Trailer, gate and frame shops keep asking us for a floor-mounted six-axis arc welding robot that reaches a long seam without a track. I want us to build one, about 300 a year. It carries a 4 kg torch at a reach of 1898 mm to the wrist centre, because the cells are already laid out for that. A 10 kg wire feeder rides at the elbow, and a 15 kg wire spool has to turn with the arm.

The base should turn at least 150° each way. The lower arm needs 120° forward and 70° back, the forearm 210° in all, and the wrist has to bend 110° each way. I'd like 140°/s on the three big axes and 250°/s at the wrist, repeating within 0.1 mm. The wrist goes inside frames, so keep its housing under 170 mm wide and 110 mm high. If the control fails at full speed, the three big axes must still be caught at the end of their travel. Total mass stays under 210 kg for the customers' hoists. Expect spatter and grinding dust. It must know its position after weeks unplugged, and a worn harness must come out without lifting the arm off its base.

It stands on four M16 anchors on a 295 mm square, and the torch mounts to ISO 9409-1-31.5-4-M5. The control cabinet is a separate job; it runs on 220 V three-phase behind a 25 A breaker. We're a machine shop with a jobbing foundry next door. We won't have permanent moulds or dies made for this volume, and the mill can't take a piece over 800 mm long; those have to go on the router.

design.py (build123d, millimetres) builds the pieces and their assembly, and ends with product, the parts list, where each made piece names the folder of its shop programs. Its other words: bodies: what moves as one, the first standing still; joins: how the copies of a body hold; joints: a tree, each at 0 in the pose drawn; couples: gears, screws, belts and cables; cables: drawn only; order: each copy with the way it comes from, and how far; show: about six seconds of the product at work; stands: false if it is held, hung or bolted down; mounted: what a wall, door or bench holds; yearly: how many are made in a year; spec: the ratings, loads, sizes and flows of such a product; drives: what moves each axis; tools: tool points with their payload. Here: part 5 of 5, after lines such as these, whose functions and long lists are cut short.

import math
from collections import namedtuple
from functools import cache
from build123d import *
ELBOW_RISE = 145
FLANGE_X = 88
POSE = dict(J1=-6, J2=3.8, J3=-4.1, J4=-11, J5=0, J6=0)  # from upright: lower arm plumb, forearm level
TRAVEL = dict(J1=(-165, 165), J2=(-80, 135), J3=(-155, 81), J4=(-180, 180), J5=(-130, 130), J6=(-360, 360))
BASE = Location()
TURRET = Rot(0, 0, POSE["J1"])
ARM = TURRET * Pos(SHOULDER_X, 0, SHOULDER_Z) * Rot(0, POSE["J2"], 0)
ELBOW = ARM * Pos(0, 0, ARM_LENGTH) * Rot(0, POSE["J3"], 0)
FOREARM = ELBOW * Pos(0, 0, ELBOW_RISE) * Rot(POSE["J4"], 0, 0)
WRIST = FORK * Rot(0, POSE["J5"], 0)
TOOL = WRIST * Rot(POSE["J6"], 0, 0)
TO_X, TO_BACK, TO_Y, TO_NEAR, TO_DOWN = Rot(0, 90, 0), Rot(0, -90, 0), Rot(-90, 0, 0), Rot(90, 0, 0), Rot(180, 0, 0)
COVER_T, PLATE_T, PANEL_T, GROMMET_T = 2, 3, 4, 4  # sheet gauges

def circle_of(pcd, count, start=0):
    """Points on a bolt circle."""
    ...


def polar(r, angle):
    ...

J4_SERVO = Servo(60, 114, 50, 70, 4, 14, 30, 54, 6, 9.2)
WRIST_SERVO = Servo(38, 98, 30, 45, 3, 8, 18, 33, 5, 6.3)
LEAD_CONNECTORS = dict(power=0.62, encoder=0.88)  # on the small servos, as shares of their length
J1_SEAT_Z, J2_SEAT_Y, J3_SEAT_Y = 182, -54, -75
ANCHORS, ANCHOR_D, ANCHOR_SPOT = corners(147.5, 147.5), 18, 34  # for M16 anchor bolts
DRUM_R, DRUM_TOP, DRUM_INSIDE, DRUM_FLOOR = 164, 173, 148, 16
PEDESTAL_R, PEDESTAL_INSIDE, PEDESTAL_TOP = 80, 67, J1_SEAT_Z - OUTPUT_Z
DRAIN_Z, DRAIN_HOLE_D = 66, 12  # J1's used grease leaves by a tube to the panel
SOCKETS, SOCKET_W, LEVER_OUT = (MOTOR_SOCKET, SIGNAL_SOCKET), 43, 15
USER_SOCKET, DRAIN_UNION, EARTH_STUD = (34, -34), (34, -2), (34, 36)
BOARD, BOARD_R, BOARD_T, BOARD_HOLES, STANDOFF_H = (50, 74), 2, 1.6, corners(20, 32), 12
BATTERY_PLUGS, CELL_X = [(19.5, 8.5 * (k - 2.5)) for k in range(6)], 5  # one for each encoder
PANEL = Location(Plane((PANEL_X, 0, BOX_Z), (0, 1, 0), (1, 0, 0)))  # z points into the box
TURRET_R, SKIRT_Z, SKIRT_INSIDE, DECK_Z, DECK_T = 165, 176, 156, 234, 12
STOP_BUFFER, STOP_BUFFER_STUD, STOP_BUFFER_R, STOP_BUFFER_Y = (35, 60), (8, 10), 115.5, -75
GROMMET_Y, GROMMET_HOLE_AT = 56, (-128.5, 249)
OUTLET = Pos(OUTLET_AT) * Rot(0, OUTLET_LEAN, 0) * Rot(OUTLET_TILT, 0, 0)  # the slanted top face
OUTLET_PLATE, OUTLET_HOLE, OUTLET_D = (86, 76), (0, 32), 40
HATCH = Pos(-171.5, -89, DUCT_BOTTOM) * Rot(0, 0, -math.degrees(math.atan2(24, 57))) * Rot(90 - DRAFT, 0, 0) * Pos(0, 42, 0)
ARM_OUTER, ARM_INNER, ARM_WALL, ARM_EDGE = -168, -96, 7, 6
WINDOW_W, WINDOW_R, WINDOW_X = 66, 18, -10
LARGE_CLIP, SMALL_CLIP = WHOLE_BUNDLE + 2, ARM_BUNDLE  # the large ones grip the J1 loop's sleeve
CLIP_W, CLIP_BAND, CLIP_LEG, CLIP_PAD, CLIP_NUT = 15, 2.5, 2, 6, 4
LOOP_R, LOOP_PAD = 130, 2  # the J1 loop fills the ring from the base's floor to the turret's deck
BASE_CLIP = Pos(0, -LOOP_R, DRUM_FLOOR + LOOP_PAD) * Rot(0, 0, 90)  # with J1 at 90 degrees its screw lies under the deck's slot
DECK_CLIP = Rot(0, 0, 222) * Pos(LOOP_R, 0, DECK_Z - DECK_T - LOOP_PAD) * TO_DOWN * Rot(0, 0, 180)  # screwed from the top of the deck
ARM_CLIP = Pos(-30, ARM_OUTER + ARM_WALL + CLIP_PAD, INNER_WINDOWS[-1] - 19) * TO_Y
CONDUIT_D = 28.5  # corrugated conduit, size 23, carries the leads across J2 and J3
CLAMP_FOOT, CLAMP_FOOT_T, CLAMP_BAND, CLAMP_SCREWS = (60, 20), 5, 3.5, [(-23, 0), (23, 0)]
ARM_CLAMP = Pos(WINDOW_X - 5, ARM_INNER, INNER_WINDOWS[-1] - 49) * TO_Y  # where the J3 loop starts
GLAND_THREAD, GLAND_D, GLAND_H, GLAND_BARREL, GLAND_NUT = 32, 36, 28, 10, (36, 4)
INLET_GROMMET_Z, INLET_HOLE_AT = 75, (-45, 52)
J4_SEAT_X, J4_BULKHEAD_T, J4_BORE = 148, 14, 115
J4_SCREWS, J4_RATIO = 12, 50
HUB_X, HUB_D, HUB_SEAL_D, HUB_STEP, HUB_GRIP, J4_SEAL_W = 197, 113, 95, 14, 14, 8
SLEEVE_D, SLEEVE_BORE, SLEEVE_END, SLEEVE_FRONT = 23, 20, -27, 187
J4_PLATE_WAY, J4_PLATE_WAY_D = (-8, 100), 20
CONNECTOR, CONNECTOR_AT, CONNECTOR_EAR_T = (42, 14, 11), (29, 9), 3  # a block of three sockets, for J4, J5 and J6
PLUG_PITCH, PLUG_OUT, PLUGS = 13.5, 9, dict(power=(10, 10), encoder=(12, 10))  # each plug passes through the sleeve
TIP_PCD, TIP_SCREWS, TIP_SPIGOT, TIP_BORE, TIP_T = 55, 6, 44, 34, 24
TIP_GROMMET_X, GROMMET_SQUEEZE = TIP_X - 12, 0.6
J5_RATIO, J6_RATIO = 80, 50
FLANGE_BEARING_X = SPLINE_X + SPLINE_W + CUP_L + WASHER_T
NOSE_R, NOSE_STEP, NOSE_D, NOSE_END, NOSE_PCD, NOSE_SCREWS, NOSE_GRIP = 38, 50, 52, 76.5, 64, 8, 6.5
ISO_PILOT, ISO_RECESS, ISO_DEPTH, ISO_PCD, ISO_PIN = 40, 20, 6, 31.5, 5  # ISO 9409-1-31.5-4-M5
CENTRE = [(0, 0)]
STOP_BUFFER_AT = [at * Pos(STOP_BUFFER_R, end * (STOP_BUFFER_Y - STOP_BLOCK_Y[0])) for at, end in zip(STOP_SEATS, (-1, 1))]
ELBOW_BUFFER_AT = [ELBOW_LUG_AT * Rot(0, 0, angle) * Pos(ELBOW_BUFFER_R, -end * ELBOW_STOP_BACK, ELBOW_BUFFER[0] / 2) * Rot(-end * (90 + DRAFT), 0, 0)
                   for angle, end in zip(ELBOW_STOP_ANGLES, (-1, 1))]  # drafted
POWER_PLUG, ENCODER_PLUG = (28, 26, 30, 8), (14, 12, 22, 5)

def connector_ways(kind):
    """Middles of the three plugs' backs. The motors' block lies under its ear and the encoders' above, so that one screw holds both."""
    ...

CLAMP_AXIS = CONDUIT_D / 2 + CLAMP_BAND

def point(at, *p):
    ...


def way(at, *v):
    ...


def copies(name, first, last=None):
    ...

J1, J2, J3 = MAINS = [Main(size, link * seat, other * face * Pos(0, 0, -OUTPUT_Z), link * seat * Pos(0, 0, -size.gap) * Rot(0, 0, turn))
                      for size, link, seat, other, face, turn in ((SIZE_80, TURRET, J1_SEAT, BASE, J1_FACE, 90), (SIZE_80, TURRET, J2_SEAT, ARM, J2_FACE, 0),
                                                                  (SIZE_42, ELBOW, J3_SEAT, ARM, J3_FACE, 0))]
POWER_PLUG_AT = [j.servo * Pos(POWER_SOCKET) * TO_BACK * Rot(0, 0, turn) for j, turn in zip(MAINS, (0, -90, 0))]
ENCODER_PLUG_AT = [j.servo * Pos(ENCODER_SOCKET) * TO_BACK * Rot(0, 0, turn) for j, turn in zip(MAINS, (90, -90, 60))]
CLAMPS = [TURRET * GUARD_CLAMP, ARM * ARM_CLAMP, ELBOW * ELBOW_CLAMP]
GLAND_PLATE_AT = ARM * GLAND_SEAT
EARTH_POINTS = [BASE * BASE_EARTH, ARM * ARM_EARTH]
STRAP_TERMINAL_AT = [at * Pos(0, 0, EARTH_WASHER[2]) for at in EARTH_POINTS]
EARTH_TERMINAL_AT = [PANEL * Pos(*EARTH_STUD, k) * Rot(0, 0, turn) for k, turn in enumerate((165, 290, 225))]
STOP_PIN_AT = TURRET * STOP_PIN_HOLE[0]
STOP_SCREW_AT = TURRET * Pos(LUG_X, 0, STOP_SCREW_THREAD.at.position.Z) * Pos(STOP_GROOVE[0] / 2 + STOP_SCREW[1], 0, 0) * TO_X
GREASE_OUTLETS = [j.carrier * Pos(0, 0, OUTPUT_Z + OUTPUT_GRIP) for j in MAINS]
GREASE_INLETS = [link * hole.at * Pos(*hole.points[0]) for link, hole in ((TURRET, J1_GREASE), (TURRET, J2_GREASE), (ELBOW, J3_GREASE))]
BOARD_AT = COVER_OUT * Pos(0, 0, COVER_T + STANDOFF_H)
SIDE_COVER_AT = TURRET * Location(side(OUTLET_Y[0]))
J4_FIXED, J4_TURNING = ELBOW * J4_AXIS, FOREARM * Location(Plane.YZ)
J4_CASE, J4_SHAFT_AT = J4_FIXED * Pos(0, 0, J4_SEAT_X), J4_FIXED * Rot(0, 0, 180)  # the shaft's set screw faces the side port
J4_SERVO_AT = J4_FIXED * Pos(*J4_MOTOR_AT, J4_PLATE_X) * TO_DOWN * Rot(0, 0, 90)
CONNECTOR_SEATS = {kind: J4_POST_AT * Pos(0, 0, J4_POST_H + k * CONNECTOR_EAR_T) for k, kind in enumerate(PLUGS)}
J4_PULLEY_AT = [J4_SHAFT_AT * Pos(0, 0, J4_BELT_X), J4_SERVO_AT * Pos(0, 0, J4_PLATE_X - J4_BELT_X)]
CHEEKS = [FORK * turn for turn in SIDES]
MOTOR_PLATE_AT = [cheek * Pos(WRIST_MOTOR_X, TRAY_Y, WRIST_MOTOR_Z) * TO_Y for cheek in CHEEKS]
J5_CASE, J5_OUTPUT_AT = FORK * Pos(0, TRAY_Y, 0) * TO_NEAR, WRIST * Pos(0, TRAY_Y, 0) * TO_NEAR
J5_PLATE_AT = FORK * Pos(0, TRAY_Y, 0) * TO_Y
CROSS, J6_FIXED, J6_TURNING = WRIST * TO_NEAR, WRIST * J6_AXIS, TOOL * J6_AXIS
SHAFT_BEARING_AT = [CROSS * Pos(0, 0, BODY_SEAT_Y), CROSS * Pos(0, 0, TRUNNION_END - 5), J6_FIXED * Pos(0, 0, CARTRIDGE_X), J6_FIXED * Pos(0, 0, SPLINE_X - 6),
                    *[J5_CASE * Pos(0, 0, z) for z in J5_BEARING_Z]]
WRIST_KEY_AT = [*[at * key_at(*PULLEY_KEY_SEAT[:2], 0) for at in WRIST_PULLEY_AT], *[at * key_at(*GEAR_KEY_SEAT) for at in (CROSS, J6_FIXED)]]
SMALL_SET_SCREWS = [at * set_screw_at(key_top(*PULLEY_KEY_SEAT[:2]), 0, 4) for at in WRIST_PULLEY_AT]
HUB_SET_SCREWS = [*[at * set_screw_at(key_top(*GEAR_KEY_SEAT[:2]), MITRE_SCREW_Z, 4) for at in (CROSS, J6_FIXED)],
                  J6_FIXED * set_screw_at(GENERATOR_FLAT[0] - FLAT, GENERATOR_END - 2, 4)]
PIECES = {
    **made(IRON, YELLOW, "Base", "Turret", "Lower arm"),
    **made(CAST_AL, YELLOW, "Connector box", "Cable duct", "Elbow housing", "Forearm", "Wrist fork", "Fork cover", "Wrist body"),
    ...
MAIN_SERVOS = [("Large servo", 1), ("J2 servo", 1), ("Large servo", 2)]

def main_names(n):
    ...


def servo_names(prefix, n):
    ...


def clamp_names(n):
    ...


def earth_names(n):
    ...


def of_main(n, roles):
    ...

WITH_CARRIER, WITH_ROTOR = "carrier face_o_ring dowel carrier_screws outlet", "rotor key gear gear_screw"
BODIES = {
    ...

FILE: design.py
    "forearm": ["Forearm-1", "J4 reducer output-1", "J4 hub-1", *copies("J4 hub screw", 1, J4_SCREWS), "Cable sleeve-1", *copies("Forearm screw", 1, 12),
                *copies("Forearm dowel", 1, 2), "Wrist fork-1", *copies("Fork screw", 1, TIP_SCREWS), "Fork plate-1", *copies("Fork plate screw", 1, 4),
                *copies("Fork cover", 1, 2), *copies("Fork cover screw", 1, 12), *copies("Wrist motor plate", 1, 2), *copies("Motor plate screw", 1, 6),
                *servo_names("Wrist servo", 1), *servo_names("Wrist servo", 2), *copies("Wrist servo screw", 1, 8), *copies("Wrist belt", 1, 2),
                "Forearm grommet-1", "J5 reducer housing-1", "J5 plate-1", *copies("J5 plate screw", 1, 10), "Trunnion bearing outer ring-1",
                "Shaft bearing outer ring-5"],
    "wrist": ["Wrist body-1", "J5 reducer output-1", "Trunnion-1", *copies("Wrist bolt", 1, 6), "Trunnion bearing inner ring-1",
              *copies("Shaft bearing outer ring", 1, 4), "J6 cartridge-1", "Circular spline-1", *copies("Spline screw", 1, 6), "Nose-1",
              *copies("Nose screw", 1, NOSE_SCREWS), "Flange bearing outer ring-1", "Lock ring-1", "Nose lip seal-1", "Shaft lip seal-1",
              "Shaft bearing outer ring-6", *copies("Wrist grease plug", 1, 2), *copies("Cartridge screw", 1, 4)],
    "flange": ["Tool flange-1", "Flexspline-1", "Clamp washer-1", *copies("Cup screw", 1, 6), *copies("Cup dowel", 1, 2), "Flange bearing inner ring-1"],
    **{f"J{n} rotor": of_main(n, WITH_ROTOR) for n in (1, 2, 3)},
    "J4 input": ["J4 shaft-1", "J4 reducer input-1", *copies("J4 shaft screw", 1, 6), "J4 bearing inner ring-1", "J4 shaft pulley-1", "J4 shaft key-1",
                 "J4 set screw-1"],
    "J4 rotor": ["J4 servo rotor-1", "J4 servo pulley-1", "J4 servo key-1", "J4 set screw-2"],
    "J5 input": ["J5 shaft-1", "J5 reducer input-1", *copies("J5 shaft screw", 1, 4), *copies("Shaft bearing inner ring", 5, 6), "Wrist pulley-1", "Wrist key-1",
                 "Pulley set screw-1"],

    "J5 rotor": ["Wrist servo rotor-1", "Wrist servo pulley-1", "Wrist key-2", "Pulley set screw-2"],
    "J6 input": ["J6 shaft-1", "Wave generator-1", "Bearing spacer-1", "Generator washer-1", "Generator screw-1", "Driven mitre gear-1",
                 "Wrist key-6", *copies("Hub set screw", 2, 3), *copies("Shaft bearing inner ring", 3, 4)],
    "J6 cross shaft": ["Cross shaft-1", "Driving mitre gear-1", "Hub set screw-1", *copies("Shaft bearing inner ring", 1, 2), "Shaft circlip-1",
                       "Wrist pulley-2", "Wrist key-3", "Wrist key-5", "Pulley set screw-3"],
    "J6 rotor": ["Wrist servo rotor-2", "Wrist servo pulley-2", "Wrist key-4", "Pulley set screw-4"],
}
JOINS = [
    *[[*main_names(n)["ring"], main_names(n)[other][0], how] for n in (1, 2, 3) for other, how in (("case", "glue"), ("seal", "press"))],
    *[[*main_names(n)["dowel"], main_names(n)["carrier"][0], "press"] for n in (1, 2, 3)],
    *[[f"{cap} cap O-ring-1", other, "press"]
      for cap, seat in (("Shoulder", "Lower arm-1"), ("Elbow", "Lower arm-1"), ("Port", "Elbow housing-1"))
      for other in (f"{cap} cap-1", seat)],
    ["Harness grommet-1", "Cable duct-1", "glue"], ["Elbow grommet-1", "Elbow housing-1", "glue"],
    ["Forearm grommet-1", "Forearm-1", "press"],
    ["J4 lip seal-1", "Elbow housing-1", "press"], ["Cable sleeve-1", "J4 hub-1", "press"],
    ["Forearm dowel-1", "J4 hub-1", "press"], ["Forearm dowel-2", "Forearm-1", "press"],
    ["Trunnion bearing outer ring-1", "Wrist fork-1", "press"], ["Nose lip seal-1", "Lock ring-1", "press"], ["Flange bearing outer ring-1", "Nose-1", "press"],
    ["J4 bearing inner ring-1", "J4 shaft-1", "press"], ["Flange bearing inner ring-1", "Tool flange-1", "press"], ["Shaft lip seal-1", "Trunnion-1", "press"],
    *[[pin, seat, "press"] for name, seat in (("J4 plate dowel", "Elbow housing-1"), ("Cup dowel", "Tool flange-1")) for pin in copies(name, 1, 2)],
    *[[f"Shaft bearing inner ring-{k}", shaft, "press"] for k, shaft in enumerate(2 * ["Cross shaft-1"] + 2 * ["J6 shaft-1"] + 2 * ["J5 shaft-1"], 1)],
]


def hinge(name, on, moves, at, axis):
    joint = {"name": name, "type": "hinge", "on": on, "moves": moves, "at": point(at, 0, 0, 0), "axis": way(at, *axis)}
    return {**joint, "range": [round(end - POSE[name], 1) for end in TRAVEL[name]]} if name in TRAVEL else joint


X, Y, Z = (1, 0, 0), (0, 1, 0), (0, 0, 1)
JOINTS = [
    hinge("J1", "base", "turret", TURRET * Pos(0, 0, J1_SEAT_Z), Z), hinge("J2", "turret", "lower arm", ARM * Pos(0, J2_SEAT_Y, 0), Y),
    hinge("J3", "lower arm", "elbow", ELBOW * Pos(0, J3_SEAT_Y, 0), Y),
    hinge("J4", "elbow", "forearm", FOREARM * Pos(J4_SEAT_X, 0, 0), X), hinge("J5", "forearm", "wrist", WRIST, Y),
    hinge("J6", "wrist", "flange", TOOL * Pos(FLANGE_BEARING_X, 0, 0), X),
    *[hinge(name, on, name, at, Z)
      for name, on, at in (("J1 rotor", "turret", J1.servo), ("J2 rotor", "turret", J2.servo), ("J3 rotor", "elbow", J3.servo), ("J4 input", "elbow", J4_CASE),
                           ("J4 rotor", "elbow", J4_SERVO_AT), ("J5 input", "forearm", J5_PLATE_AT), ("J5 rotor", "forearm", MOTOR_PLATE_AT[0]),
                           ("J6 input", "wrist", SHAFT_BEARING_AT[2]), ("J6 cross shaft", "wrist", SHAFT_BEARING_AT[0]),
                           ("J6 rotor", "forearm", MOTOR_PLATE_AT[1]))],
]
COUPLES = [  # J5 also rolls the driven mitre gear round the driving one, which the controller makes up for with the J6 servo; only J6's share is coupled here
    *[{"follows": f"J{n} rotor", "drive": f"J{n}", "ratio": sense * MAINS[n - 1].size.ratio, "between": [*main_names(n)["gear"], main_names(n)["carrier"][0]],
       "unit": True}
      for n, sense in ((1, 1), (2, -1), (3, 1))],
    {"follows": "J4 input", "drive": "J4", "ratio": -J4_RATIO, "between": ["J4 reducer input-1", "J4 reducer output-1"], "unit": True},
    {"follows": "J4 rotor", "drive": "J4 input", "between": ["J4 servo pulley-1", "J4 shaft pulley-1"], "belt": "J4 belt-1"},
    {"follows": "J5 input", "drive": "J5", "ratio": -J5_RATIO, "between": ["J5 reducer input-1", "J5 reducer output-1"], "unit": True},
    {"follows": "J5 rotor", "drive": "J5 input", "between": ["Wrist servo pulley-1", "Wrist pulley-1"], "belt": "Wrist belt-1"},
    {"follows": "J6 input", "drive": "J6", "ratio": -J6_RATIO, "between": ["Wave generator-1", "Flexspline-1"], "unit": True},
    {"follows": "J6 cross shaft", "drive": "J6 input", "ratio": -1, "between": ["Driving mitre gear-1", "Driven mitre gear-1"]},
    {"follows": "J6 rotor", "drive": "J6 cross shaft", "between": ["Wrist servo pulley-2", "Wrist pulley-2"], "belt": "Wrist belt-2"},
]
# Rated: the servo's torque x ratio x efficiency (0.85 cycloidal, 0.75 strain wave), or the reducer's rating where that is less.
# Peak: the same sum at the drive's current limit, which is set to what the reducer bears in a start or a stop.
# The controller holds J1, J2 and J3 to 320 degrees/s2, half a second to full speed. With all three at that limit, the stretched arm and its payload
#   tilt J4's bearing with 240 N m of the 258 that it bears running; an emergency stop gives about 500 of its static 1000.
DRIVES = [{"joint": joint, "by": [f"{servo} stator-{n}", f"{servo} rotor-{n}"], "rated": rated, "peak": peak, "speed": speed, "brake": True, **more}
          for joint, servo, n, rated, peak, speed, more in (("J1", *MAIN_SERVOS[0], 570, 1700, 160, {}), ("J2", *MAIN_SERVOS[1], 715, 1700, 160, {}),
                                                            ("J3", *MAIN_SERVOS[2], 410, 1020, 160, {}), ("J4", "J4 servo", 1, 39, 98, 300, {}),
                                                            ("J5", "Wrist servo", 1, 15, 29, 300, {}), ("J6", "Wrist servo", 2, 5.4, 18, 500, {"with": "J5"}))]


# ---- Order of assembly
def put(names, at=None, sense=1, travel=40):
    """From the +z side of a location, or its -z side."""
    step = {"put": [names] if isinstance(names, str) else names}
    return {**step, "from": way(at, 0, 0, sense), "travel": travel} if at is not None else step


def group(name, steps, at, sense=1, travel=60):
    """Built aside, then put in."""
    return [{"group": name, "steps": steps}, put(f"@{name}", at, sense, travel)]


def bearing(name, n=1):
    return [f"{name} outer ring-{n}", f"{name} inner ring-{n}"]


def drive_steps(n):
    """A reducer with its seals, then its servo, onto the housing."""
    j, of = MAINS[n - 1], lambda roles: of_main(n, roles)
    return [
        *group(f"J{n} reducer", [put(of("case carrier")), put(of("case_o_ring"), j.case, -1), put(of("face_o_ring"), j.case), put(of("dowel"), j.case)], j.case,
               1, 80),
        put(of("case_screws"), j.case, 1, 60),
        *group(f"J{n} seal", [put(of("ring")), put(of("seal"), j.case, -1)], j.case),
        *group(f"J{n} servo",
               [put(of("servo rotor")), put(of("servo_o_ring"), j.servo, 1, 60), put(of("key"), j.servo * TO_X), put(of("gear"), j.servo, 1, 60),
                put(of("gear_screw"), j.servo, 1, 90)],
               j.servo, -1, 480),
        put(of("servo_screws"), j.servo, -1, 250),
        put(of("plugs"), j.servo * TO_BACK),
        put(of("inlet"), GREASE_INLETS[n - 1], 1, 250),
    ]


def cap_steps(name, at):
    return group(f"{name} cap", [put(f"{name} cap-1"), put(f"{name} cap O-ring-1", at, -1)], at)


def carrier_steps(n):
    return [put(of_main(n, "carrier_screws outlet"), MAINS[n - 1].carrier, 1, 150)]


def key_step(n):
    return put(f"Wrist key-{n}", WRIST_KEY_AT[n - 1] * TO_X, 1, 10)


def clamp_steps(n, travel=60):
    clamp, *screws = clamp_names(n)
    return [put(clamp, CLAMPS[n - 1], 1, travel), put(screws, CLAMPS[n - 1], 1, travel)]


def earth_steps(n, travel):
    return [put(name, EARTH_POINTS[n - 1], 1, travel) for name in earth_names(n)]


def wrist_servo_steps(n):
    at = MOTOR_PLATE_AT[n - 1]
    return [
        *group(f"J{4 + n} servo",
               [put([*servo_names("Wrist servo", n), f"Wrist servo rotor-{n}"]), put(f"Wrist motor plate-{n}", at),
                put(copies("Wrist servo screw", 4 * n - 3, 4 * n), at, -1, 110), key_step(2 * n), put(f"Wrist servo pulley-{n}", at),
                put(f"Pulley set screw-{2 * n}", SMALL_SET_SCREWS[2 * n - 1])],
               at, 1, 130),
        put(copies("Motor plate screw", 3 * n - 2, 3 * n), at),
        key_step(2 * n - 1),
        put(f"Wrist pulley-{n}", at),
        put(f"Pulley set screw-{2 * n - 1}", SMALL_SET_SCREWS[2 * n - 2]),
        put(f"Wrist belt-{n}", at),
    ]


# The cup is meshed with its ring in the open, while it is round. The wave generator goes into them last, turned slowly as the nose comes on.
NOSE_STEPS = [
    put("Nose-1"), put(bearing("Flange bearing"), J6_FIXED), put("Lock ring-1", J6_FIXED), put("Nose lip seal-1", J6_FIXED),
    *group("flange", [put("Tool flange-1"), put(copies("Cup dowel", 1, 2), J6_FIXED, -1)], J6_FIXED),
    put("Clamp washer-1", J6_FIXED, -1), put("Flexspline-1", J6_FIXED, -1), put(copies("Cup screw", 1, 6), J6_FIXED, -1),
    put("Circular spline-1", J6_FIXED, -1), put(copies("Spline screw", 1, 6), J6_FIXED, -1),
]
WRIST_STEPS = [
    put("Wrist body-1"),
    *group("J6 input",
           [put("J6 shaft-1"), put(bearing("Shaft bearing", 3), J6_FIXED), put("J6 cartridge-1", J6_FIXED), put(bearing("Shaft bearing", 4), J6_FIXED),
            key_step(6), put("Driven mitre gear-1", J6_FIXED, -1), put("Hub set screw-2", HUB_SET_SCREWS[1])],
           J6_FIXED),
    put(copies("Cartridge screw", 1, 4), J6_FIXED),
    put("Bearing spacer-1", J6_FIXED),
    put("Wave generator-1", J6_FIXED),
    put("Generator washer-1", J6_FIXED),
    put("Generator screw-1", J6_FIXED),
    put("Hub set screw-3", HUB_SET_SCREWS[2]),
    *group("nose", NOSE_STEPS, J6_FIXED),
    put(copies("Nose screw", 1, NOSE_SCREWS), J6_FIXED, 1, 60),
    put(copies("Wrist grease plug", 1, 2), J6_FIXED, -1),
]
FOREARM_STEPS = [
    put("Forearm-1", J4_TURNING),
    put(copies("Forearm screw", 1, 12), J4_TURNING, 1, 600),
    put("Forearm dowel-2", J4_TURNING),
    put("Forearm grommet-1", J4_TURNING),
    put("Wrist fork-1", J4_TURNING),
    put(copies("Fork screw", 1, TIP_SCREWS), J4_TURNING, 1, 270),
    put("Fork plate-1", J4_TURNING, 1, 160),
    put(copies("Fork plate screw", 1, 4), J4_TURNING, 1, 160),
    *group("wrist", WRIST_STEPS, J4_TURNING, 1, 100),
    *group("J5 reducer",
           [put("J5 shaft-1"), put(bearing("Shaft bearing", 5), J5_PLATE_AT), put("J5 reducer input-1", J5_CASE), put(copies("J5 shaft screw", 1, 4), J5_CASE),
            put(["J5 reducer housing-1", "J5 reducer output-1"], J5_CASE), put(bearing("Shaft bearing", 6), J5_CASE), put("J5 plate-1", J5_PLATE_AT),
            put(copies("J5 plate screw", 1, 6), J5_PLATE_AT)],
           J5_PLATE_AT),
    put(copies("J5 plate screw", 7, 10), J5_PLATE_AT),
    *group("trunnion",
           [put("Trunnion-1"), put(bearing("Trunnion bearing"), CROSS, -1), put("Shaft lip seal-1", CROSS),
            *group("cross shaft", [put("Cross shaft-1"), put(bearing("Shaft bearing", 1), CROSS, 1, 60)], CROSS, -1),
            put(bearing("Shaft bearing", 2), CROSS), put("Shaft circlip-1", CROSS), key_step(5), put("Driving mitre gear-1", CROSS, -1),
            put("Hub set screw-1", HUB_SET_SCREWS[0])],
           CROSS),
    put(copies("Wrist bolt", 1, 6), CROSS, 1, 100),
    *wrist_servo_steps(1),
    *wrist_servo_steps(2),
    *[step for n, at in enumerate(MOTOR_PLATE_AT, 1) for step in (put(f"Fork cover-{n}", at), put(copies("Fork cover screw", 6 * n - 5, 6 * n), at))],
]
ELBOW_STEPS = [
    put("Elbow housing-1"),
    *drive_steps(3),
    *clamp_steps(3),
    put(copies("J4 plate dowel", 1, 2), J4_FIXED, -1, 90),
    *group("J4 reducer",
           [put(["J4 reducer housing-1", "J4 reducer output-1", "J4 reducer input-1"]), put("J4 shaft-1", J4_FIXED, -1),
            put(copies("J4 shaft screw", 1, 6), J4_FIXED, -1, 150), put(bearing("J4 bearing"), J4_FIXED, -1), put("J4 shaft key-1", J4_PULLEY_AT[0] * TO_X)],
           J4_FIXED, 1, 230),
    put(copies("J4 reducer screw", 1, J4_SCREWS), J4_FIXED, 1, 70),
    put("J4 lip seal-1", J4_FIXED),
    *group("J4 hub", [put("J4 hub-1"), put("Cable sleeve-1", J4_FIXED, -1), put("Forearm dowel-1", J4_FIXED)], J4_FIXED, 1, 230),
    put(copies("J4 hub screw", 1, J4_SCREWS), J4_FIXED),
    *group("J4 servo",
           [put("J4 motor plate-1"), put([*servo_names("J4 servo", 1), "J4 servo rotor-1"], J4_FIXED), put(copies("J4 servo washer", 1, 4), J4_FIXED, -1),
            put(copies("J4 servo nut", 1, 4), J4_FIXED, 1, 120), put(copies("J4 servo screw", 1, 4), J4_FIXED, -1),
            put("J4 servo key-1", J4_PULLEY_AT[1] * TO_X), put("J4 servo pulley-1", J4_FIXED, -1), put("J4 set screw-2", J4_PULLEY_AT[1] * TO_X)],
           J4_FIXED, -1, 190),
    put(copies("J4 plate screw", 1, 4), J4_FIXED, -1, 90),
    put("J4 shaft pulley-1", J4_FIXED, -1, 70),
    put("J4 set screw-1", J4_PULLEY_AT[0] * TO_X, 1, 70),
    put("J4 belt-1", J4_FIXED, -1, 70),
    put(["Connector post-1", *copies("Guide post", 1, 2)], J4_FIXED, -1, 70),
    put("Sleeve guide-1", J4_FIXED, -1),
    put(copies("Guide washer", 1, 2), J4_FIXED, -1),
    put(copies("Guide screw", 1, 2), J4_FIXED, -1, 50),
    put("Wrist connector-1", J4_FIXED, -1),
    put("Encoder connector-1", J4_FIXED, -1),
    put("Connector screw-1", J4_FIXED, -1),
    put("Elbow grommet-1", J4_FIXED, -1),
    *cap_steps("Port", J3.case),
    put("Elbow cover-1", J4_FIXED, -1, 80),
    put(copies("Elbow cover screw", 1, 7), J4_FIXED, -1),
]
PANEL_STEPS = [
    put("Connector panel-1"),
    put(["Motor socket-1", "Harness socket-1"], PANEL, -1),
    put(copies("Socket screw", 1, 8), PANEL, -1),
    put(["Feeder inlet-1", "Drain union-1"], PANEL, -1),
    put(copies("Socket nut", 1, 2), PANEL),
    *[put(name, PANEL) for name in copies("Earth terminal", 1, 3)],
    put("Earth screw-1", PANEL),
    put("Earth nut-1", PANEL, -1),
]
BATTERY_STEPS = [put("Battery cover-1"), put(copies("Standoff", 1, 4), PANEL), put(copies("Board screw", 1, 4), PANEL, -1), put("Battery board-1", PANEL),
                 put(copies("Board screw", 5, 8), PANEL)]
DUCT_STEPS = [
    put("Cable duct-1"), put("Harness grommet-1", TURRET * TO_Y),
    *group("outlet", [put("Outlet plate-1"), put("Feeder outlet-1", TURRET * OUTLET), put("Socket nut-3", TURRET * OUTLET, -1)], TURRET * OUTLET, 1, 130),
    put(copies("Duct cover screw", 7, 8), TURRET * OUTLET), put("Duct cover-1", SIDE_COVER_AT), put(copies("Duct cover screw", 1, 6), SIDE_COVER_AT),
    put("Duct hatch-1", TURRET * HATCH), put(copies("Hatch screw", 1, 2), TURRET * HATCH),
]
TURRET_STEPS = [
    put("Turret-1"), put("Stop pin-1", STOP_PIN_AT, 1, 60), put("Stop pin screw-1", STOP_SCREW_AT), *clamp_steps(1, 330), *drive_steps(1), *drive_steps(2),
    *[{"put": [f"Shoulder buffer-{k}"], "path": [way(TURRET * at, 0, 0, STOP_BUFFER_STUD[1] + 0.5), way(TURRET, 0, -60, 0)]} for k, at in enumerate(STOP_BUFFER_AT, 1)],
]
ARM_STEPS = [put("Lower arm-1"), {"put": ["Small harness clip-1"], "path": [way(ARM, WINDOW_X - 5 - ARM_CLIP.position.X, 0, 0), way(ARM, 0, 90, 0)]},
             put("Clip screw-2", J2.case, -1, 90), *clamp_steps(2), *earth_steps(2, 90),
             *group("gland", [put("Gland plate-1"), put("Conduit gland-1", GLAND_PLATE_AT), put("Gland nut-1", GLAND_PLATE_AT, -1)], GLAND_PLATE_AT),
             put(copies("Gland plate screw", 1, 4), GLAND_PLATE_AT),
             *[put(f"Elbow buffer-{k}", ARM * at, 1, 80) for k, at in enumerate(ELBOW_BUFFER_AT, 1)]]
# The harness is laid into each link before its clips and grommets close; cables have no step here
# J1's carrier screws go in from below, with the base on a stand. The J1 loop lies on the base's floor while the turret comes down;
# its upper clip goes in through the neck, round onto the shelf, and is screwed from the deck, so that a harness is changed without lifting the turret.
ORDER = [
    put("Base-1"), put("Large harness clip-1", BASE, 1, 180), put("Clip screw-1", BASE, 1, 180), *earth_steps(1, 180),
    *group("turret", TURRET_STEPS, BASE, 1, 80), *carrier_steps(1),
    {"put": ["Deck clip-1"], "path": [[0, 0, -6], [-24, 40, 0], [0, 55, 0], [5, 15, 0], [0, 0, -125], [-150, 0, 0]]}, put("Deck clip screw-1", BASE, 1, 70),
    *group("duct", DUCT_STEPS, TURRET * Rot(0, 0, -30) * TO_NEAR, 1, 200), put(copies("Duct screw", 1, 3), BASE, 1, 60),
    *group("lower arm", ARM_STEPS, J2.case), *carrier_steps(2), *cap_steps("Shoulder", J2.case),
    *group("elbow", ELBOW_STEPS, J3.case, -1, 80), *carrier_steps(3), *cap_steps("Elbow", J3.case),
    *FOREARM_STEPS,
    put("Connector box-1", PANEL, -1), put(copies("Box screw", 1, 4), PANEL, -1, 110),
    *group("panel", PANEL_STEPS, PANEL, -1), put(copies("Panel screw", 1, 6), PANEL, -1),
    *group("battery", BATTERY_STEPS, PANEL, -1), put(copies("Battery cover screw", 1, 4), PANEL, -1),
]


# ---- Harness. The leads lie in a round bundle, those that go furthest to one side of it. The ties along its fixed runs are left out
LEAD_D = dict(power=3 * [8] + 3 * [5.5], encoder=3 * [5] + 3 * [4.5])  # J1 to J6
LEAD_AT = dict(power=[(7.5, 4.5), (8, -3.5), (-6, 6), (1.5, -4.5), (-8.5, -4.5), (-4, 0)],
               encoder=[(5, -9), (3.5, 10), (0.5, 5.5), (1, 1), (-3.5, -5.5), (-9, 0.5)])
FEEDER_AT, EARTH_AT = (-1, -10), (-6, -8.5)
SOCKET_BACK, SHEATH_END = 9, 32  # from the panel; at its sheath's end each encoder's lead lets its battery pair out
PAST_J2, PAST_J3, PAST_J4 = (-5, 0), (-4, -2.5), (-6.5, -2.5)  # the middle of the leads that go on


def route(body, link, *points):
    """Stations from (place, heading) in a link."""
    return [(body, link * Location(Plane(p, z_dir=heading))) for p, heading in points]


def in_ring(body, angle, z, way):
    x, y = polar(1, angle)
    return route(body, BASE if body == "base" else TURRET, ((LOOP_R * x, LOOP_R * y, z), (-way * y, way * x, 0)))


def round_bend(at, radius, angle, steps):
    """Places along an arc that leaves a location along its z, and bends toward its x."""
    return [at * Pos(radius, 0) * Rot(0, angle * k / steps, 0) * Pos(-radius, 0) for k in range(1, steps + 1)]


def j1_bend():
    """The J1 loop's moving bend: it leans inward, stands up in a half circle that clears the drum, and leans out again."""
    lean = round_bend(Rot(0, 0, LOOP_BEND_AT) * Pos(LOOP_R, 0, LOW_RUN) * Rot(90, 180, 0), *LOOP_LEAN, 2)
    half = round_bend(lean[-1] * Rot(0, 0, 90), (HIGH_RUN - LOW_RUN) / 2, 180, 8)
    return [("base", at) for at in lean + half + round_bend(half[-1] * Rot(0, 0, -90), *LOOP_LEAN, 2)]


def held(body, at, height, length, way=1):
    """Both ends of a clip or a clamp."""
    return route(body, at, *[((0, way * end * length / 2, height), (0, way, 0)) for end in (-1, 1)])


def laid(*runs):
    """Lays the bundle along runs of (stations, middle) without twisting it."""
    laid_runs, before = [], Plane(runs[0][0][0][1])
    for stations, (u, v) in runs:
        laid_runs.append([])
        for body, at in stations:
            heading = Plane(at).z_dir
            across = before.x_dir - (before.z_dir + heading) * (before.x_dir.dot(heading) / (1 + before.z_dir.dot(heading)))
            before = Plane(at.position, across, heading)
            laid_runs[-1].append((body, Location(before) * Pos(-u, -v)))
    return laid_runs


def follow(stations, u=0, v=0):
    return [[body, point(at, u, v, 0), way(at, 0, 0, 1)] for body, at in stations]


BACK, DOWNWARD = (-1, 0, 0), (0, 0, -1)
IN_LARGE_CLIP, IN_SMALL_CLIP = LARGE_CLIP / 2 + CLIP_BAND, SMALL_CLIP / 2 + CLIP_BAND
LOW_RUN, HIGH_RUN = DRUM_FLOOR + LARGE_CLIP / 2 + 0.5, DECK_Z - DECK_T - LARGE_CLIP / 2 - 0.5  # the bend between them has a radius of 88.5
LOOP_BEND_AT, LOOP_LEAN = 2, (90, 45)  # the bend goes half as far round as J1
J1_LOOP = [  # a rolling loop in the base's ring, in a greased sleeve; it reaches 10 degrees of J1 past the stop
    *route("base", BASE, ((-139, -57, 46), (0.8, -0.6, -0.15))), *in_ring("base", 232, LOW_RUN + 6, 1), *held("base", BASE_CLIP, IN_LARGE_CLIP, CLIP_W, -1),
    *[station for angle in (315, 340, LOOP_BEND_AT) for station in in_ring("base", angle, LOW_RUN, 1)], *j1_bend(),
    *in_ring("base", 325, HIGH_RUN, -1), *in_ring("turret", 275, HIGH_RUN, -1), *held("turret", TURRET * DECK_CLIP, IN_LARGE_CLIP, CLIP_W, -1),
]
OUT_OF_DUCT = route("turret", TURRET, ((-127, -25, 209), (-0.2, 1, 0.3)), ((-128, 14, 234), (0, 0.8, 0.6)),
                    ((GROMMET_HOLE_AT[0], GROMMET_Y - GROMMET_T, GROMMET_HOLE_AT[1]), Y), ((-116, 86, 250), (0.7, 0.7, 0)))
TO_THE_GUARD = route("turret", TURRET, ((-60, 101, 249), X))
J2_LOOP = [  # in conduit; its 880 between clamp and gland keep a radius of three diameters at both ends of J2's range
    *held("turret", CLAMPS[0], CLAMP_AXIS, CLAMP_FOOT[1]),
    *route("turret", TURRET, ((31, 109, 373), (0.2, 0.3, 0.85)), ((17, 196, 477), (-0.1, 0.85, 0.5)), ((18, 270, 555), (0.25, 0.4, 0.9)),
           ((67, 281, 650), (0.6, -0.2, 0.8)), ((135, 226, 714), (0.6, -0.75, 0.35)), ((182, 130, 720), (0.25, -0.95, -0.2))),
    *route("lower arm", ARM, ((5, 31, 225), (-0.2, -0.85, -0.5))),
    *route("lower arm", GLAND_PLATE_AT, *[((0, 0, z), DOWNWARD) for z in (PLATE_T + GLAND_H, PLATE_T + 8)]),
]
THROUGH_GLAND = route("lower arm", GLAND_PLATE_AT, ((0, 0, PLATE_T - GLAND_BARREL), DOWNWARD))
WINDOW_TURN = Vector(ARM_CLAMP.position.X - ARM_CLIP.position.X, ARM_INNER + CLAMP_AXIS - ARM_CLIP.position.Y - IN_SMALL_CLIP)  # from the clip to the clamp
OUT_OF_CLIP = ARM * Location(Plane(ARM_CLIP.position + (0, IN_SMALL_CLIP, CLIP_W / 2), WINDOW_TURN, Z))
UP_THE_ARM = [  # along the rear wall to a clip, then out of the top window and down to a clamp, below the elbow's sweep
    *route("lower arm", ARM, ((-22, -143, 228), (-0.5, -0.15, 1)), *[((-55, -138, z), Z) for z in (300, 455)]),
    *held("lower arm", ARM * ARM_CLIP, IN_SMALL_CLIP, CLIP_W, -1), *[("lower arm", at) for at in round_bend(OUT_OF_CLIP, WINDOW_TURN.length / 2, 180, 6)],
]
J3_LOOP = [  # in conduit; its 820 between the clamps keep a radius of three diameters over J3's whole range
    *held("lower arm", CLAMPS[1], CLAMP_AXIS, CLAMP_FOOT[1]),
    *route("lower arm", ARM, ((-15, -63, 422), (0, 0.4, -0.9)), ((-15, 7, 351), (0, 0.9, -0.4)), ((-15, 90, 343), (0, 0.95, 0.25)), ((-21, 162, 387), (-0.1, 0.65, 0.75)),
           ((-38, 192, 481), (-0.2, -0.1, 1)), ((-54, 159, 556), (-0.2, -0.65, 0.7)), ((-70, 87, 597), (-0.2, -1, 0.3))),
    *route("elbow", ELBOW, ((-95, 2, -90), (-0.1, -0.6, 0.8))), *held("elbow", CLAMPS[2], CLAMP_AXIS, CLAMP_FOOT[1]),
]
INTO_ELBOW = route("elbow", ELBOW, ((-99, 12, 51), (0.2, 1, 0.05)), ((-67, 43, 59), (0.85, 0.45, 0.3)),
                   ((*INLET_HOLE_AT, INLET_GROMMET_Z + GROMMET_T / 2), (0.3, 0.2, 1)))
THROUGH_J4 = [*route("elbow", ELBOW, ((-43, 40, 166), (-0.15, -1, 0)), ((-40, 8, 153), (0.55, -0.7, -0.45)), ((SLEEVE_END + 8, 0, ELBOW_RISE), X)),
              *route("forearm", FOREARM, *[((x, 0, 0), X) for x in (HUB_X, TIP_GROMMET_X + GROMMET_T)])]
IN_BASE, IN_DUCT, TO_ARM, IN_ARM, IN_ELBOW = laid((J1_LOOP, CENTRE[0]), (OUT_OF_DUCT, CENTRE[0]), (TO_THE_GUARD + J2_LOOP + THROUGH_GLAND, PAST_J2),
                                                  (UP_THE_ARM + J3_LOOP, PAST_J2), (INTO_ELBOW, PAST_J3))
IN_FOREARM, = laid((THROUGH_J4, PAST_J4))
TO_PLUG = {  # the branches to the J1, J2 and J3 servos
    "power": [[((-66, 96, 272), (0.8, 0.1, 0.6)), ((-28, 100, 316), (0.6, 0.1, 0.8))],
              [((-66, 110, 275), (0.6, 0.1, 0.8)), ((-42, 118, 345), (0.4, 0.45, 0.8)), ((14, 152, 376), (0.9, 0.25, 0.3))],
              [((-108, 14, 50), (-0.05, 1, 0)), ((-108, 85, 14), (0, 0.9, -0.45))]],
    "encoder": [[((-78, 86, 268), (0.75, -0.1, 0.65)), ((-45, 78, 330), (0.15, -0.1, 1)), ((-38, 73, 420), Z)],
                [((-72, 116, 278), (0.5, 0.15, 0.85)), ((-48, 128, 350), (0.4, 0.55, 0.7)), ((40, 195, 385), (0.85, 0.45, 0.25))],
                [((-104, 14, 60), (0.1, 1, 0.1)), ((-78, 160, 55), (0.1, 1, -0.15))]],
}
TO_PLATE_WAY = {  # J4's leads pass behind the sleeve's guide
    "power": [((-31, 43, 149), (-0.2, -0.75, 0.7)), ((-35, 21, 153), (-0.1, -0.9, -0.35)), ((-33, 3, 114), (0.3, -0.2, -0.9)), ((-18, -2, 101), (0.9, -0.35, -0.25))],
    "encoder": [((-43, 44, 150), (-0.25, -0.7, 0.7)), ((-49, 22, 153), (-0.25, -0.9, -0.5)), ((-51, 10, 115), (0.25, -0.3, -0.9)), ((-28, -6, 98), (0.85, -0.5, -0.25))],
}


def at_plug(body, at, plug):
    d, _, long, lead = plug
    return route(body, at, ((d / 2 + 6, 0, long - lead - 1), BACK))


def at_servo(body, at, servo, kind, rise, beside, heading):
    """The lead ends in the outlet on a small servo."""
    return route(body, at, ((-servo.frame / 2 - rise, beside, -LEAD_CONNECTORS[kind] * servo.length), heading))


def at_connector(axis, kind, plug):
    """Where a lead enters its block in the elbow, or leaves its plug there."""
    x, y, z = connector_ways(kind)[axis - 3]
    return route("elbow", CONNECTOR_SEATS[kind], ((x, y if plug else y + PLUG_OUT + CONNECTOR[1], z), (0, -1, 0)))


def last_stretch(axis, kind):
    """From the bundle to the motor."""
    power, plugs = kind == "power", (POWER_PLUG_AT, POWER_PLUG) if kind == "power" else (ENCODER_PLUG_AT, ENCODER_PLUG)
    if axis > 3:
        turn, wide = CHEEKS[axis - 4], 1 if power else 2.2
        return (route("forearm", turn, ((-183, -6 * wide, 9), (1, -0.4 * wide, 0.35)))
                + at_servo("forearm", MOTOR_PLATE_AT[axis - 4], WRIST_SERVO, kind, 7, 0, (1, -0.35, -0.4 * wide**1.5)))
    if axis == 3:
        y, z, x = J4_PLATE_WAY[0] + (3 if power else -3), J4_PLATE_WAY[1], 60 if power else 88
        return (route("elbow", ELBOW, *TO_PLATE_WAY[kind], ((0, y, z), X), ((x, 22, 124), (0.55, 0.3, 0.8)), ((x + 17, 46, 148), (0.2, 1, 0.2)))
                + at_servo("elbow", J4_SERVO_AT, J4_SERVO, kind, 3.5, 8, (0, -1, 0)))
    body, link = ("elbow", ELBOW) if axis == 2 else ("turret", TURRET)
    return route(body, link, *TO_PLUG[kind][axis]) + at_plug(body, plugs[0][axis], plugs[1])


def behind_socket(axis, kind, depth):
    (u, v), (y, z) = LEAD_AT[kind][axis], SOCKETS[kind == "encoder"].at
    return route("base", PANEL, ((y + u + 2, z + 1.5 * v - 12, depth), Z))

def motor_leads(axis, kind):
    """From the panel to a motor; the leads of J4, J5 and J6 part at the connectors in the elbow."""
    u, v = LEAD_AT[kind][axis]
    start = behind_socket(axis, kind, SOCKET_BACK) + behind_socket(axis, kind, SHEATH_END) * (kind == "encoder")
    bundle = IN_BASE + IN_DUCT + (TO_ARM + IN_ARM) * (axis > 1) + IN_ELBOW * (axis > 2)
    harness, tail = follow(start) + follow(bundle, u, v), follow(last_stretch(axis, kind))
    lengths = [harness + tail]
    if axis > 2:
        lengths = [harness + follow(at_connector(axis, kind, False)), follow(at_connector(axis, kind, True)) + follow(IN_FOREARM * (axis > 3), u, v) + tail]
    return [{"d": LEAD_D[kind][axis], "finish": "black rubber", "through": through} for through in lengths]


IN_THE_DUCT = [((-132, -35, 203), (-0.3, 0.9, 0.15)), ((-141, -13, 231), (0.05, 0, 1)), ((-130, -38, 259), (0.3, -1, 0.05)), ((-92, -113, 247), (0.75, -0.65, 0)), ((10, -133, 238), X)]
FEEDER_LEAD = [*follow(route("base", PANEL, ((*USER_SOCKET, 10), Z))), *follow(IN_BASE, *FEEDER_AT), *follow(route("turret", TURRET, *IN_THE_DUCT)),
               *follow(route("turret", TURRET * OUTLET, ((*OUTLET_HOLE, -10), Z)))]


def at_terminal(body, at, sense):
    return route(body, at, ((12, 0, 2.4), (sense, 0, 0.25 * sense)))


EARTH_LEADS = [
    follow(at_terminal("base", EARTH_TERMINAL_AT[0], 1) + route("base", PANEL, ((-20, 44, 20), (-1, 0, 0.1)), ((-66, 38, 26), (-1, -0.2, 0)), ((-84, 34, 9), DOWNWARD))),
    follow(at_terminal("base", EARTH_TERMINAL_AT[1], 1) + route("base", BASE, ((-222, 50, 80), (0.7, 0, -0.7)), ((-165, 36, 38), (1, -0.2, -0.3)))
           + at_terminal("base", STRAP_TERMINAL_AT[0], -1)),
    follow(at_terminal("base", EARTH_TERMINAL_AT[2], 1) + route("base", PANEL, ((4, 2, 34), (-0.45, -0.5, 0.75)))) + follow(IN_BASE + IN_DUCT + TO_ARM, *EARTH_AT)
    + follow(route("lower arm", EARTH_POINTS[1], ((28, 4, 16), (0, -0.2, -1))) + at_terminal("lower arm", STRAP_TERMINAL_AT[1], -1)),
]
BATTERY_LOOP, = laid((route("base", PANEL, ((106, 40, 33), Y), ((86, 60, 34), BACK), ((30, 48, 32), (-0.9, -0.35, -0.15)), ((-2, 20, 19), (-0.7, -0.7, -0.2))), CENTRE[0]))
BATTERY_PAIRS = [  # each runs from its plug on the board to its encoder, inside that encoder's lead from the sheath's end on; their loop lets the cover come out
    follow(route("base", BOARD_AT, ((*plug, BOARD_T + 7), Z))) + follow(BATTERY_LOOP, *place) + motor_leads(axis, "encoder")[0]["through"][1:]
    for axis, (plug, place) in enumerate(zip(BATTERY_PLUGS, circle_of(4.6, 6)))]
DRAIN_TUBE = follow(route("base", GREASE_OUTLETS[0], ((0, 0, 18), Z)) + route("base", BASE, ((-32, 0, DRAIN_Z), BACK), ((-PEDESTAL_R - 15, 0, DRAIN_Z), BACK))
                    + route("base", PANEL, ((*DRAIN_UNION, 10), DOWNWARD)))

# The cabinet is left out; its two harnesses plug into the sockets on the base, which differ in size and gender and can't be swapped.
# Rails: 310 V DC bus of six servo drives (220 V three-phase mains, 5.5 kW, 17 A, behind a 25 A breaker); 24 V, 5 A for the brakes, fused 5 A;
#   5 V, 1 A from the drives for the encoders;
#   3.6 V, 2.4 Ah cell on the battery board, which keeps the encoders' turn counts by six plugs and pairs inside the base, with the cabinet plugged in or not;
#   24 V, 5 A, fused in the welding source, for the wire feeder.
# J1, J3: 1.5 kW servo, 7.5 A rated. J2: 1.9 kW servo, 9.4 A rated. Their 30 A drives are limited to 22 A for J1 and J2 (1690 N m), and to 17.8 A for J3 (1020 N m);
#   brake 24 V 0.8 A on the drive's brake relay; lead 8 mm, 4 x 1.5 + 2 x 0.5 mm2, from the motor socket, where each phase takes two contacts of 16 A.
# J4: 400 W servo, 2.8 A rated, on a 10 A drive limited to 3.8 A (97 N m). J5, J6: 100 W servos, 1.1 A rated, on 5 A drives limited to 1.65 A (29 and 18 N m).
#   The limits are locked parameters; a drive that stays at its limit, as in a collision, trips on its following error and stops the robot.
#   Their brakes take 24 V 0.3 A; leads 5.5 mm, 4 x 0.5 + 2 x 0.25 mm2, from the motor socket, through a 10 A plug of their own in the elbow.
#   The motor socket uses 3 x 8 + 3 x 5 = 39 of its 40 poles; the earth cores meet on its earth contact.
# Encoders: absolute, 17 bits, each on its drive's serial input; shielded leads of three pairs. Data and 5 V come from the signal socket (24 of 42 poles);
#   the third pair leaves the sheath behind the socket and plugs into the battery board.
#   The screens run unbroken through the shielded block in the elbow. Each motor's temperature sensor is wired to its encoder, which sends it with the data.
# Stop: the buttons on the pendant and the cabinet open two contactors, which take the bus and the brakes' 24 V away; all six brakes close by their springs.
# Earth: 2.5 mm2 from the motor socket to the stud on the panel, and from there to earth points of their own in the base and in the lower arm,
#   which has no motor. A core in each motor's lead earths the link that the motor is screwed to.
# Feeder: 7 x 0.5 mm2 from its inlet on the panel to its outlet on the turret; from there it runs outside, with the torch's hoses.
CABLES = [
    *[lead for axis in range(6) for kind in LEAD_D for lead in motor_leads(axis, kind)],
    {"d": 6, "finish": "black rubber", "through": FEEDER_LEAD},
    *[{"d": 3.5, "finish": "green plastic", "through": lead} for lead in EARTH_LEADS],
    *[{"d": 2.2, "finish": "red plastic", "through": pair} for pair in BATTERY_PAIRS],
    # The grease tube, the J1 loop's braided sleeve and the two corrugated conduits are listed with the cables
    {"d": 8, "finish": "white plastic", "through": DRAIN_TUBE},
    {"d": LARGE_CLIP, "finish": "black plastic", "through": follow(J1_LOOP)},
    *[{"d": CONDUIT_D, "finish": "black plastic", "through": follow(loop)} for loop in (J2_LOOP, J3_LOOP)],
]

SHOW = [
    {"move": {"J1": -35, "J2": 30, "J3": 12, "J4": 11, "J5": 35, "J6": 0}, "seconds": 1.3},
    {"move": {"J1": -18, "J2": 26, "J3": 18, "J4": 30, "J5": 38, "J6": 60}, "seconds": 0.8, "steady": True},
    {"move": {"J1": 0, "J2": 24, "J3": 21, "J4": -5, "J5": 38, "J6": 120}, "seconds": 0.8, "steady": True},
    {"move": {"J1": 25, "J2": -15, "J3": -10, "J4": 11, "J5": -55, "J6": 190}, "seconds": 1},
    {"move": {"J1": 55, "J2": 42, "J3": -14, "J4": 60, "J5": 85, "J6": -180}, "seconds": 1.3},
    {"move": {"J1": 38, "J2": 36, "J3": -4, "J4": 11, "J5": 55, "J6": -90}, "seconds": 0.8, "steady": True},
    {"move": {"J1": 0, "J2": 0, "J3": 0, "J4": 0, "J5": 0, "J6": 0}, "seconds": 1.2},
]

product = {
    "name": "Six-axis arc welding robot, 4 kg, 1898 mm",
    "yearly": 300,
    "pieces": PIECES,
    "bodies": BODIES,
    "joins": JOINS,
    "joints": JOINTS,
    "couples": COUPLES,
    "drives": DRIVES,
    "tools": [{"on": "Tool flange-1", "at": point(TOOL, FLANGE_X, 0, 0), "payload_kg": 4}],
    "cables": CABLES,
    "order": ORDER,
    "show": SHOW,
    "stands": False,
    "mounted": ["Base-1"],
    "spec": {"grams": 190000, "mates": [["Tool flange-1", f"PCD {ISO_PCD}"], ["Base-1", f"holes {2 * ANCHORS[0][0]:g}"]]},
}
